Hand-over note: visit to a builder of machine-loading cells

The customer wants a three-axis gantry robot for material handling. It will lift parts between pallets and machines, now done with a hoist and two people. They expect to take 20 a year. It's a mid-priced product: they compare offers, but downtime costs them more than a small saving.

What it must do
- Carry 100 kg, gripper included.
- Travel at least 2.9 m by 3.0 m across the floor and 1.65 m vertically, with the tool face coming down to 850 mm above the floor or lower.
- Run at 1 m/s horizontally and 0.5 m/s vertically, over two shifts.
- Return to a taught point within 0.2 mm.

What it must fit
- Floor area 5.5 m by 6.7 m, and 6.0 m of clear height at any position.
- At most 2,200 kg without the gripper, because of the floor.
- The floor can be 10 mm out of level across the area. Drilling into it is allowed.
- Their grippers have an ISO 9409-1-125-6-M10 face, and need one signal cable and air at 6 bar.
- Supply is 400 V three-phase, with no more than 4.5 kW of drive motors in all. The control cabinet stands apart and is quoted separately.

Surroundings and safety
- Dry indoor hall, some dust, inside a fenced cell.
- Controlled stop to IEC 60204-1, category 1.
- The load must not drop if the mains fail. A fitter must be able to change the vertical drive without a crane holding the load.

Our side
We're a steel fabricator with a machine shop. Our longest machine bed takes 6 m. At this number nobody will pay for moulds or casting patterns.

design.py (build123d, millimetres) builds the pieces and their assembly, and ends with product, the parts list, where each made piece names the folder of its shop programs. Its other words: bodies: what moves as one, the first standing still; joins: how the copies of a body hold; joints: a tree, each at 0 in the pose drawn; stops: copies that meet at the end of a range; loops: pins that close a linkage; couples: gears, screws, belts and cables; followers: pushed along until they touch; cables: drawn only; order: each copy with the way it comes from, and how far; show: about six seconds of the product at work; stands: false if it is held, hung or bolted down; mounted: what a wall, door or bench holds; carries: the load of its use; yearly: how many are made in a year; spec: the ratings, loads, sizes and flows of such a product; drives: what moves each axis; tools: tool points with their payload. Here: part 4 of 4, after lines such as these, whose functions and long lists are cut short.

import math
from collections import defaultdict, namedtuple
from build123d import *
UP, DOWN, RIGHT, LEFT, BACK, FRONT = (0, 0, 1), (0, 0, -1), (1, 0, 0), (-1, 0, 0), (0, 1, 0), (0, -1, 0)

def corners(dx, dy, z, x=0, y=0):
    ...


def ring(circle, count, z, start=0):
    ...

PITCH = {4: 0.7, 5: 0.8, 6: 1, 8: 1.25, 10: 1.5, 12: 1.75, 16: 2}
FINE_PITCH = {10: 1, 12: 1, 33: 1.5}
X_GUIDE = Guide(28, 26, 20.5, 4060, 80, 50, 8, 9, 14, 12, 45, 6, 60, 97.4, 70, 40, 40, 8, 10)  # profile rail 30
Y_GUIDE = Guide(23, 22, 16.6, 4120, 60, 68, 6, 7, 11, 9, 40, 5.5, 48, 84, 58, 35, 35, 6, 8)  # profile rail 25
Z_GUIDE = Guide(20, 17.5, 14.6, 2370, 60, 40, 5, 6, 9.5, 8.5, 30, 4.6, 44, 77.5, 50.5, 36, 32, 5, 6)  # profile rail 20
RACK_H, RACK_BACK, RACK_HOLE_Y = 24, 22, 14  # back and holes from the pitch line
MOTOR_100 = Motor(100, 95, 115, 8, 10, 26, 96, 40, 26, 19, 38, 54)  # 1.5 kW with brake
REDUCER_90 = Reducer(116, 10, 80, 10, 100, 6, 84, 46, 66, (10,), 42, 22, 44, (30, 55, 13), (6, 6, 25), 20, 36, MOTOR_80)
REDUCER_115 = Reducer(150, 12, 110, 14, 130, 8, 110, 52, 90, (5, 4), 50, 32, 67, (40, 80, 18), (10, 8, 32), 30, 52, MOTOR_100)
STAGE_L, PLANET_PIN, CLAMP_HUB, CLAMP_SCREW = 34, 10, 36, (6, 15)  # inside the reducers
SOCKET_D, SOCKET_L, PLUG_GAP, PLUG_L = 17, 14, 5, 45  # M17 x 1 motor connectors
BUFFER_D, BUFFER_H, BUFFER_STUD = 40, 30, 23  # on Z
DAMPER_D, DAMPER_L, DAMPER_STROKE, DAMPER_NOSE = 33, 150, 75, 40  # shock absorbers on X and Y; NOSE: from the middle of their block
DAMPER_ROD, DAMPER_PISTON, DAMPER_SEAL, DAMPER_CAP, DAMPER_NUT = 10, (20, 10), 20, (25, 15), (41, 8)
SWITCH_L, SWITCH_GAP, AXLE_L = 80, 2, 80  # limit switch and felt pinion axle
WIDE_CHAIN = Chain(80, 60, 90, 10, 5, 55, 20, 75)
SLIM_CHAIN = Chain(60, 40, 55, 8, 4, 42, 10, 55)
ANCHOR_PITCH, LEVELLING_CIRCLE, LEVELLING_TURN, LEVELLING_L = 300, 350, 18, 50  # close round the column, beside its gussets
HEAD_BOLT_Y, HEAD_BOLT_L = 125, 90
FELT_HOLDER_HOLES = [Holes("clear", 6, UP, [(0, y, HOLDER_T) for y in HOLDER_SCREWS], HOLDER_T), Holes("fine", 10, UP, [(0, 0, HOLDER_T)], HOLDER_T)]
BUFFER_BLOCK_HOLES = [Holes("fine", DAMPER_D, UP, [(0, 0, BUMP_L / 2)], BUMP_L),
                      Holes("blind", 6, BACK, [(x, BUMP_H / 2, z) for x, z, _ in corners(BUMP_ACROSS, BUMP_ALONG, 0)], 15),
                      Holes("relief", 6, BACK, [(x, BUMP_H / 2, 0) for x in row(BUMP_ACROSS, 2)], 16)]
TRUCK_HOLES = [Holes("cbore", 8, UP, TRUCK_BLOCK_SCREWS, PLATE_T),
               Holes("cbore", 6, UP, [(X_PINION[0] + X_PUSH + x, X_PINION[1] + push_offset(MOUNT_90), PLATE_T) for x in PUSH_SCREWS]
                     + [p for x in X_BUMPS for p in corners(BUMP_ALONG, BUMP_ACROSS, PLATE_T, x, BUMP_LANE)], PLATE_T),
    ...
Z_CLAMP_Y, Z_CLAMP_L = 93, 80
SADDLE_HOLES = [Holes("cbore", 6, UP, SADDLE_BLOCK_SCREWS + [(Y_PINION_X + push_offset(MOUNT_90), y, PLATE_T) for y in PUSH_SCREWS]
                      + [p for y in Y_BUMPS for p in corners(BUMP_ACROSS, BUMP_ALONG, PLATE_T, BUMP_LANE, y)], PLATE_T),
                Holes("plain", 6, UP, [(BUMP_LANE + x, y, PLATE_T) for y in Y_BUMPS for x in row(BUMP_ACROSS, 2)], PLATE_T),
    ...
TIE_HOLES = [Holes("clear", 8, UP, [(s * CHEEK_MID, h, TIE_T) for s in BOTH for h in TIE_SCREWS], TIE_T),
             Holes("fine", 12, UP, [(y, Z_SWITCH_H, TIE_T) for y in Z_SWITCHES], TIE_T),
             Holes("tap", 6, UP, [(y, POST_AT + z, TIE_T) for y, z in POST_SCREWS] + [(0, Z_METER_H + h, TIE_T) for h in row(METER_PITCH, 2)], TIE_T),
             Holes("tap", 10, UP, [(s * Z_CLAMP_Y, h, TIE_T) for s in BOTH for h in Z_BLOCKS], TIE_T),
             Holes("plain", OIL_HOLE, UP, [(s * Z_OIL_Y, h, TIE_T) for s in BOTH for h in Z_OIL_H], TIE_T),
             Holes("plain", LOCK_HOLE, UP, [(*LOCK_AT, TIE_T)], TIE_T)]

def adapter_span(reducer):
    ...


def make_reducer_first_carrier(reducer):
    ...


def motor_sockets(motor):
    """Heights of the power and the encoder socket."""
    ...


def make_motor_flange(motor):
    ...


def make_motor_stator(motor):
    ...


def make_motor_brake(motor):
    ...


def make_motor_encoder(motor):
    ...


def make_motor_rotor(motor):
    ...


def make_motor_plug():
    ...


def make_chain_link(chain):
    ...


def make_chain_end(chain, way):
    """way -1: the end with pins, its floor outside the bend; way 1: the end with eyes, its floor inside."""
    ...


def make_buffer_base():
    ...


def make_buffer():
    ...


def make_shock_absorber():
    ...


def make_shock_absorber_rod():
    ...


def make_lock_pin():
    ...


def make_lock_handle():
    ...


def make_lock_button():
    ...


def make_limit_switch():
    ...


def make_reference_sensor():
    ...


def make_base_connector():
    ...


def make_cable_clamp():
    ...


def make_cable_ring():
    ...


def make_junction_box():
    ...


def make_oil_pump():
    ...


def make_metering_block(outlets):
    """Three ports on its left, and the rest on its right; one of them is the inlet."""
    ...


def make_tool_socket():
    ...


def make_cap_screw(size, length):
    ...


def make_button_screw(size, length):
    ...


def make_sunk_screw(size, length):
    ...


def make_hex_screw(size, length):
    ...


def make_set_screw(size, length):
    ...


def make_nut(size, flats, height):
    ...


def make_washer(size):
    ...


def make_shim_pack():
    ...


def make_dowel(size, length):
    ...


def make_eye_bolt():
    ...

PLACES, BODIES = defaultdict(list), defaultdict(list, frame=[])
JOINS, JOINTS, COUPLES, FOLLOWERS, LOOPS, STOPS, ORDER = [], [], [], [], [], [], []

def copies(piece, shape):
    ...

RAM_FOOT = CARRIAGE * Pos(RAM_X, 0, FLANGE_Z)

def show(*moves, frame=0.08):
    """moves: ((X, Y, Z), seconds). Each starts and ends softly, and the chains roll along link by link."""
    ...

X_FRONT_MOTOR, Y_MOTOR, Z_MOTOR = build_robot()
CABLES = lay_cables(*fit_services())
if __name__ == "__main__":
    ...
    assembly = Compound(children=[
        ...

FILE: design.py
        *copies("Z reducer first carrier", make_reducer_first_carrier(REDUCER_115)),  # Z reducer first carrier
        *copies("Z servo motor flange", make_motor_flange(MOTOR_100)),  # Z servo motor flange
        *copies("Z servo motor stator", make_motor_stator(MOTOR_100)),  # Z servo motor stator
        *copies("Z servo motor rotor", make_motor_rotor(MOTOR_100)),  # Z servo motor rotor
        *copies("Z servo motor encoder", make_motor_encoder(MOTOR_100)),  # Z servo motor encoder
        *copies("Z servo motor brake", make_motor_brake(MOTOR_100)),  # Z servo motor brake
        *copies("Chain link", make_chain_link(WIDE_CHAIN)),  # Chain link
        *copies("Chain pin end", make_chain_end(WIDE_CHAIN, -1)),  # Chain pin end
        *copies("Chain eye end", make_chain_end(WIDE_CHAIN, 1)),  # Chain eye end
        *copies("Z chain link", make_chain_link(SLIM_CHAIN)),  # Z chain link
        *copies("Z chain pin end", make_chain_end(SLIM_CHAIN, -1)),  # Z chain pin end
        *copies("Z chain eye end", make_chain_end(SLIM_CHAIN, 1)),  # Z chain eye end
        *copies("Motor plug", make_motor_plug()),  # Motor plug
        *copies("Buffer base", make_buffer_base()),  # Buffer base
        *copies("Buffer", make_buffer()),  # Buffer
        *copies("Shock absorber", make_shock_absorber()),  # Shock absorber
        *copies("Shock absorber rod", make_shock_absorber_rod()),  # Shock absorber rod
        *copies("Shock absorber nut", make_nut(DAMPER_D, *DAMPER_NUT)),  # Shock absorber nut
        *copies("Lock pin", make_lock_pin()),  # Lock pin
        *copies("Lock handle", make_lock_handle()),  # Lock handle
        *copies("Lock button", make_lock_button()),  # Lock button
        *copies("Limit switch", make_limit_switch()),  # Limit switch
        *copies("Reference sensor", make_reference_sensor()),  # Reference sensor
        *copies("Base connector", make_base_connector()),  # Base connector
        *copies("Cable clamp", make_cable_clamp()),  # Cable clamp
        *copies("Cable ring", make_cable_ring()),  # Cable ring
        *copies("Junction box", make_junction_box()),  # Junction box
        *copies("Oil pump", make_oil_pump()),  # Oil pump
        *copies("Metering block", make_metering_block(5)),  # Metering block
        *copies("X metering block", make_metering_block(3)),  # X metering block
        *copies("Tool socket", make_tool_socket()),  # Tool socket
        *copies("Eye bolt", make_eye_bolt()),  # Eye bolt
        *copies("Head bolt", make_hex_screw(16, HEAD_BOLT_L)),  # Head bolt
        *copies("Clamp screw", make_hex_screw(10, Z_CLAMP_L)),  # Clamp screw
        *copies("Levelling screw", make_set_screw(16, LEVELLING_L)),  # Levelling screw
        *copies("Earth screw", make_cap_screw(8, 20)),  # Earth screw
        *copies("Cap screw M4x20", make_cap_screw(4, 20)),  # Cap screw M4x20
        *copies("Cap screw M5x20", make_cap_screw(5, 20)),  # Cap screw M5x20
        *copies("Cap screw M6x16", make_cap_screw(6, 16)),  # Cap screw M6x16
        *copies("Cap screw M6x20", make_cap_screw(6, 20)),  # Cap screw M6x20
        *copies("Cap screw M6x25", make_cap_screw(6, 25)),  # Cap screw M6x25
        *copies("Cap screw M6x30", make_cap_screw(6, 30)),  # Cap screw M6x30
        *copies("Cap screw M6x70", make_cap_screw(6, 70)),  # Cap screw M6x70
        *copies("Cap screw M8x20", make_cap_screw(8, 20)),  # Cap screw M8x20
        *copies("Cap screw M8x25", make_cap_screw(8, 25)),  # Cap screw M8x25
        *copies("Cap screw M8x30", make_cap_screw(8, 30)),  # Cap screw M8x30
        *copies("Cap screw M8x35", make_cap_screw(8, 35)),  # Cap screw M8x35
        *copies("Cap screw M8x60", make_cap_screw(8, 60)),  # Cap screw M8x60
        *copies("Cap screw M10x25", make_cap_screw(10, 25)),  # Cap screw M10x25
        *copies("Cap screw M12x40", make_cap_screw(12, 40)),  # Cap screw M12x40
        *copies("Push screw M6x35", make_set_screw(6, 35)),  # Push screw M6x35
        *copies("Button screw M5x10", make_button_screw(5, 10)),  # Button screw M5x10
        *copies("Button screw M6x12", make_button_screw(6, 12)),  # Button screw M6x12
        *copies("Button screw M6x16", make_button_screw(6, 16)),  # Button screw M6x16
        *copies("Pinion screw, thread lock", make_button_screw(8, 20)),  # Pinion screw, thread lock
        *copies("Countersunk screw M4x12", make_sunk_screw(4, 12)),  # Countersunk screw M4x12
        *copies("Countersunk screw M6x16", make_sunk_screw(6, 16)),  # Countersunk screw M6x16
        *copies("Nut M6", make_nut(6, 10, 5.2)),  # Nut M6
        *copies("Nut M10", make_nut(10, 16, 8.4)),  # Nut M10
        *copies("Nut M16", make_nut(16, 24, 14.8)),  # Nut M16
        *copies("Thin nut M10x1", make_nut(10, 16, 5)),  # Thin nut M10x1
        *copies("Thin nut M12x1", make_nut(12, 18, 6)),  # Thin nut M12x1
        *copies("Thin nut M16", make_nut(16, 24, 8)),  # Thin nut M16
        *copies("Washer M8", make_washer(8)),  # Washer M8
        *copies("Washer M16", make_washer(16)),  # Washer M16
        *copies("Shim pack", make_shim_pack()),  # Shim pack
        *copies("Dowel 6x30", make_dowel(6, 30)),  # Dowel 6x30
        *copies("Dowel 8x40", make_dowel(8, 40)),  # Dowel 8x40
        *copies("Dowel 12x40", make_dowel(12, 40)),  # Dowel 12x40
    ])


def made(material, finish, *names):
    pieces = {name: {"folder": name.lower().replace(" ", "_"), "material": material, "finish": finish} for name in names}
    for name in pieces.keys() & FINE_THREADED.keys():
        pieces[name]["threads"] = [t for h in FINE_THREADED[name] if h.kind == "fine" for t in threads(h.size, h.points, DOWN, h.depth, pitch=FINE_PITCH[h.size])]
    return pieces


def bought(title, material, finish, grams, threads=()):
    return {"bought": title, "material": material, "finish": finish, "grams": grams, **({"threads": threads} if threads else {})}


def threads(size, points, way, length, male=False, pitch=None):
    return [{"male": male, "d": size, "pitch": pitch or PITCH[size], "from": p, "to": tuple(Vector(p) + Vector(way) * length)} for p in points]


def guide_pieces(axis, guide, size, rating, grams_a_metre, block_grams):
    title = f"profile rail and carriage {size}, standard, {guide.length} long, {rating} kN"
    return {f"{axis} rail": bought(title, "bearing steel", "ground steel", grams_a_metre * guide.length / 1000),
            f"{axis} guide block": bought(title, "bearing steel", "ground steel", block_grams, threads(guide.thread, corners(guide.along, guide.across, guide.top), DOWN, guide.deep))}


def drive_pieces(axis, reducer, gearbox, servo, grams):
    motor = reducer.motor
    power, signal = (threads(SOCKET_D, [(0, motor.frame / 2, z)], BACK, SOCKET_L, True, 1) for z in motor_sockets(motor))
    parts = {"pinion": (RACK_SET, "case-hardening steel 16MnCr5", "ground steel", ()),
             "key": ("parallel key DIN6885 A {} x {} x {}, steel C45".format(*reducer.key), "steel C45", "steel", ()),
             "reducer housing": (gearbox, "aluminium", DARK, ()),
             "reducer bearing": (gearbox, "bearing steel", "ground steel", ()),
             "reducer ring": (gearbox, "steel", BEIGE, ()),
             "reducer adapter": (gearbox, "aluminium", DARK, threads(motor.screw, ring(motor.circle, 4, adapter_span(reducer)[1], 45), DOWN, 16)),
             "reducer output": (gearbox, "steel", "ground steel", threads(8, [(0, 0, 0.5 - reducer.reach)], UP, 19.5)),
             "reducer input": (gearbox, "steel", "steel", threads(5, [(-0.75, CLAMP_SCREW[1], adapter_span(reducer)[1] - 12)], LEFT, 14)),
             "reducer planet": (gearbox, "steel", "steel", ()),
             "servo motor flange": (servo, "aluminium", DARK, ()),
             "servo motor stator": (servo, "steel", WHITE, power),
             "servo motor rotor": (servo, "steel", "steel", ()),
             "servo motor encoder": (servo, "aluminium", WHITE, signal),
             "servo motor brake": (servo, "steel", WHITE, ()),
             "reducer first carrier": (gearbox, "steel", "steel", ()),
             "reducer first planet": (gearbox, "steel", "steel", ())}
    return {f"{axis} {name}": bought(title, material, finish, mass, tapped) for (name, (title, material, finish, tapped)), mass in zip(parts.items(), grams)}


STEEL, ALUMINIUM = "mild steel S235", "aluminium 6061-T6"
OFF_WHITE, BEIGE, DARK, WHITE, GREY = "#c6c9bd paint", "#a39a88 paint", "#343c4c paint", "#d2d3cd paint", "#67696b paint"
FINE_THREADED = {"End carriage": TRUCK_HOLES, "Saddle": SADDLE_HOLES, "Tie plate": TIE_HOLES, "Buffer block": BUFFER_BLOCK_HOLES, "Felt holder": FELT_HOLDER_HOLES}
RACK_SET = "helical rack and pinion set, module 2, hardened and ground, with felt oiling pinion"
DAMPER = "hydraulic shock absorber M33 x 1.5, stroke 75, 750 J, self-compensating, with return spring"
LOCK_PIN = "ball lock pin 16 x 50, T handle, stainless, 110 kN double shear"

# Supply, all from the separate cabinet (400 V three-phase, 6 kVA, isolator and 16 A breaker) through the base connector:
#   X front, X rear and Y motors: a 400 V servo drive each, 3 A rated, 9 A peak; shielded 4 x 1.5 mm2 with earth, M17 plugs of 20 A.
#   Z motor: a 400 V drive, 4.5 A rated, 13.5 A peak; the same cable and plugs.
#   Brakes: 2 x 0.75 mm2 in each motor's power cable, from its drive's brake output; 24 V, 0.5 A on X and Y, 0.8 A on Z.
#   Encoders and the windings' thermistors: 5 V 0.2 A from each drive; a shielded cable each.
#   24 V, fused at 4 A, and the sensor bus: a trunk to the bridge's box (X reference, X limits, oil pump) and on to the carriage's (Y reference, Y and Z limits, tool socket).
#   Earth: each foot has a screw for the hall's strap; each motor has its own core; the trunk's core bonds bridge, carriage and ram through the boxes' bare seats.
#   Air at 6 bar: one hose to the tool socket and its non-return valve; the switching valves are the gripper's, and must stay in position without current.
#   Stops: a stop button or limit switch gives stop category 1 (IEC 60204-1): the drives brake to rest, then their torque is cut and all four brakes drop.
#   If the mains fail, the brakes alone stop the axes. At work the ramps are jerk-limited over 0.2 s, about one swing of the lowered ram.
#   The racks run open, so the robot works in a fenced cell, whose doors stay locked until every axis stands.
product = {
    "name": "Three-axis gantry robot for material handling",
    "yearly": 20,
    "pieces": {
        **made(STEEL, OFF_WHITE, "Foot plate", "Offset foot plate", "Column tube", "Feed column tube", "Foot gusset", "Knee brace", "Cap plate", "Seat plate", "Column nut plate", "Side arm plate",
               "Side arm tube", "Side arm cap", "Front runway tube", "Rear runway tube", "Beam diaphragm", "Runway tray bracket", "Bridge tube", "Bridge lug",
               "Bridge tray bracket", "Feed chain foot", "Feed chain bracket", "Ram tube", "Z rail pad", "Z rack pad", "Ram head plate", "Tool flange", "Z chain arm"),
        **made(STEEL, GREY, "X rail pad", "Y rail pad", "Rack pad", "X stop pad", "Y stop pad", "Reference strip"),
        **made(STEEL, "blackened steel", "Stop bar", "Runway end plate", "Limit flag", "Buffer block", "Push block", "Reducer plate", "Z reducer plate", "Pinion retainer", "Ram stop",
               "Felt holder", "Z block seat"),
        **made(STEEL, BEIGE, "End carriage", "Apron", "Bridge cover"),
        **made(STEEL, "zinc steel", "X chain bracket", "Y chain bracket", "Sensor bracket", "Z chain guide", "Z chain trough"),
        **made(ALUMINIUM, "aluminium", "Saddle", "Front cheek", "Rear cheek", "Carriage web", "Tie plate", "Z chain post"),
        **made("aluminium 5052-H32", "aluminium", "Cable tray", "Short cable tray"),
        **made(STEEL, OFF_WHITE, "Bridge rib"),
        **guide_pieces("X", X_GUIDE, 30, 38.7, 4470, 880),
        **guide_pieces("Y", Y_GUIDE, 25, 26.5, 3210, 510),
        **guide_pieces("Z", Z_GUIDE, 20, 17.8, 2210, 300),
        "X rail tape": bought("self-adhesive cover tape for profile rail 30", "stainless steel 304", "stainless steel", 270),
        "Y rail tape": bought("self-adhesive cover tape for profile rail 25", "stainless steel 304", "stainless steel", 225),
        "Rack": bought(RACK_SET, "steel C45", "blackened steel", 4100),
        "Short rack": bought(RACK_SET, "steel C45", "blackened steel", 820),
        "Felt pinion": bought(RACK_SET, "felt", "#b8a878 plastic", 10),
        "Felt pinion axle": bought(RACK_SET, "steel", "zinc steel", 50, threads(10, [(0, 0, AXLE_L)], DOWN, AXLE_L - RACK_H - 2, True, 1)),
        **drive_pieces("XY", REDUCER_90, "planetary reducer 90, 10:1, 100 N m",
                       "AC servo motor 80, 400 V 1 kW, 2.1 N m, 4500 rpm, thermistor, multi-turn absolute encoder, spring brake 3.8 N m",
                       (240, 7, 620, 120, 560, 430, 680, 250, 70, 230, 1300, 620, 200, 600)),
        **drive_pieces("Z", REDUCER_115, "planetary reducer 115, two stages, 20:1, 260 N m",
                       "AC servo motor 100, 400 V 1.5 kW, 4.8 N m, 3000 rpm, thermistor, multi-turn absolute encoder, spring brake 10 N m",
                       (690, 18, 1200, 370, 1670, 950, 1500, 390, 120, 550, 3000, 1500, 330, 1100, 600, 90)),
        "Motor plug": bought("keyed circular plug M17, 630 V 20 A, shielded", "brass", "black plastic", 55, threads(SOCKET_D, [(0, 0, 0)], UP, SOCKET_L - PLUG_GAP, pitch=1)),
        **{f"Chain {part}": bought("cable drag chain 44 x 70, pitch 80, R130", "PA6-GF30", "#64769a plastic", 130) for part in ("link", "pin end", "eye end")},
        **{f"Z chain {part}": bought("cable drag chain 24 x 39, pitch 60, R78", "PA6-GF30", "#4c525c plastic", 50) for part in ("link", "pin end", "eye end")},
        "Buffer base": bought("polyurethane buffer 40 x 30, stud M8", "steel", "zinc steel", 35, threads(8, [(0, 0, 0)], DOWN, BUFFER_STUD, True)),
        "Buffer": bought("polyurethane buffer 40 x 30, stud M8", "polyurethane rubber", "black rubber", 35),
        "Shock absorber": bought(DAMPER, "steel", "blackened steel", 620, threads(DAMPER_D, [(0, 0, 0)], DOWN, DAMPER_L, True, FINE_PITCH[DAMPER_D])),
        "Shock absorber rod": bought(DAMPER, "steel", "chrome", 140),
        "Shock absorber nut": bought("lock nut M33 x 1.5, 41 across flats", "steel", "blackened steel", 38, threads(DAMPER_D, [(0, 0, 0)], UP, DAMPER_NUT[1], pitch=FINE_PITCH[DAMPER_D])),
        "Lock pin": bought(LOCK_PIN, "stainless steel 304", "stainless steel", 123),
        "Lock handle": bought(LOCK_PIN, "PA6", "black plastic", 17),
        "Lock button": bought(LOCK_PIN, "aluminium", "aluminium", 1.5),
        "Limit switch": bought("inductive limit switch M12 x 1, 24 V, range 4 mm", "brass", "chrome", 45, threads(12, [(0, 0, 2)], UP, SWITCH_L - 7, True, 1)),
        "Reference sensor": bought("inductive block sensor, 24 V, range 10 mm", "PBT-GF30", "#a8323c plastic", 50),
        "Base connector": bought("connector box with two keyed 24-pole sockets, 500 V 16 A, earth stud and air inlet", "aluminium", "light grey paint", 2800),
        "Cable clamp": bought("split cable clamp block, ten ways", "PA6", "black plastic", 160),
        "Cable ring": bought("open cable ring 80 x 70", "PA6", "black plastic", 27),
        "Junction box": bought("sensor junction box, 24 V 4 A, eight glands", "aluminium", "light grey paint", 450),
        "Oil pump": bought("timed lubrication pump 24 V 5 W, four outlets, 125 ml", "PA6-GF30", "dark grey plastic", 700),
        "Metering block": bought("oil metering block, five outlets", "brass", "brass", 200),
        "X metering block": bought("oil metering block, three outlets", "brass", "brass", 180),
        "Tool socket": bought("tool connector block, M12 socket 24 V 4 A and air coupler with non-return valve", "aluminium", "aluminium", 190),
        "Eye bolt": bought("eye bolt DIN580 M12, 340 kg, steel C15E, zinc-plated", "steel", "zinc steel", 180, threads(12, [(0, 0, 0)], DOWN, 20.5, True)),
        "Dowel 6x30": bought("slotted spring pin ISO 8752 6 x 30, heavy duty, 26.04 kN", "spring steel", "oiled spring steel", 4),
        "Dowel 8x40": bought("slotted spring pin ISO 8752 8 x 40, heavy duty, 42.76 kN", "spring steel", "oiled spring steel", 9),
        "Dowel 12x40": bought("slotted spring pin ISO 8752 12 x 40, heavy duty, 104.1 kN", "spring steel", "oiled spring steel", 21),
        "Shim pack": bought("slotted machine shims 35 x 35, a pack of 2 mm in leaves of 0.05 to 1", "stainless steel 304", "stainless steel", 14),
        "Head bolt": {"bought": f"ISO4017 M16x{HEAD_BOLT_L}", "finish": "blackened steel"},
        "Clamp screw": {"bought": f"ISO4017 M10x{Z_CLAMP_L}"},
        "Nut M16": {"bought": "ISO4032 M16", "finish": "blackened steel"},
        "Levelling screw": {"bought": f"ISO4026 M16x{LEVELLING_L}", "finish": "zinc steel"},
        "Earth screw": {"bought": "ISO4762 M8x20", "finish": "zinc steel"},
        "Push screw M6x35": {"bought": "ISO4026 M6x35"},
        "Pinion screw, thread lock": {"bought": "ISO7380 M8x20"},
        **{name: {"bought": f"{standard} {name.split()[-1]}"} for name in PLACES for kind, standard in (
            ("Cap screw", "ISO4762"), ("Button screw", "ISO7380"), ("Countersunk screw", "ISO10642"), ("Nut M6", "ISO4032"),
            ("Nut M10", "ISO4032"), ("Thin nut", "ISO4035"), ("Washer", "ISO7089")) if name.startswith(kind)},
    },
    "bodies": BODIES,
    "joins": JOINS,
    "joints": JOINTS,  # X and Y end with their shock absorbers pushed home, Z at its buffers; the controller keeps to STROKES
    "stops": STOPS,
    "loops": LOOPS,
    "couples": COUPLES,
    "followers": FOLLOWERS,
    "drives": [{"joint": "X", "by": X_FRONT_MOTOR, "rated": 1900, "peak": 5000, "speed": 1000, "brake": True},
               {"joint": "Y", "by": Y_MOTOR, "rated": 950, "peak": 2500, "speed": 1000, "brake": True},
               {"joint": "Z", "by": Z_MOTOR, "rated": 2800, "peak": 6500, "speed": 500, "brake": True}],
    "tools": [{"on": "Tool flange-1", "at": tuple(RAM_FOOT.position), "payload_kg": 100}],
    "cables": CABLES,
    # Screws, but for the earth screws, are set with medium thread lock.
    "order": ORDER,
    "show": show(((0, 0, -400), 1.2), ((1850, -1800, 550), 2.88), ((1850, -1800, 150), 1.2), ((0, 0, 0), 2.88)),
    "carries": [{"on": ["Tool flange-1"], "newtons": 1000}],
    "stands": False,
    "mounted": [name for name in BODIES["frame"] if name.startswith(("Foot plate", "Offset foot plate"))],  # by four M20 anchors each, which belong to the floor and aren't drawn
    "spec": {"grams": 1655000, "volts": 400, "watts": 4500, "mates": [["Tool flange-1", "PCD 125"]]},
}
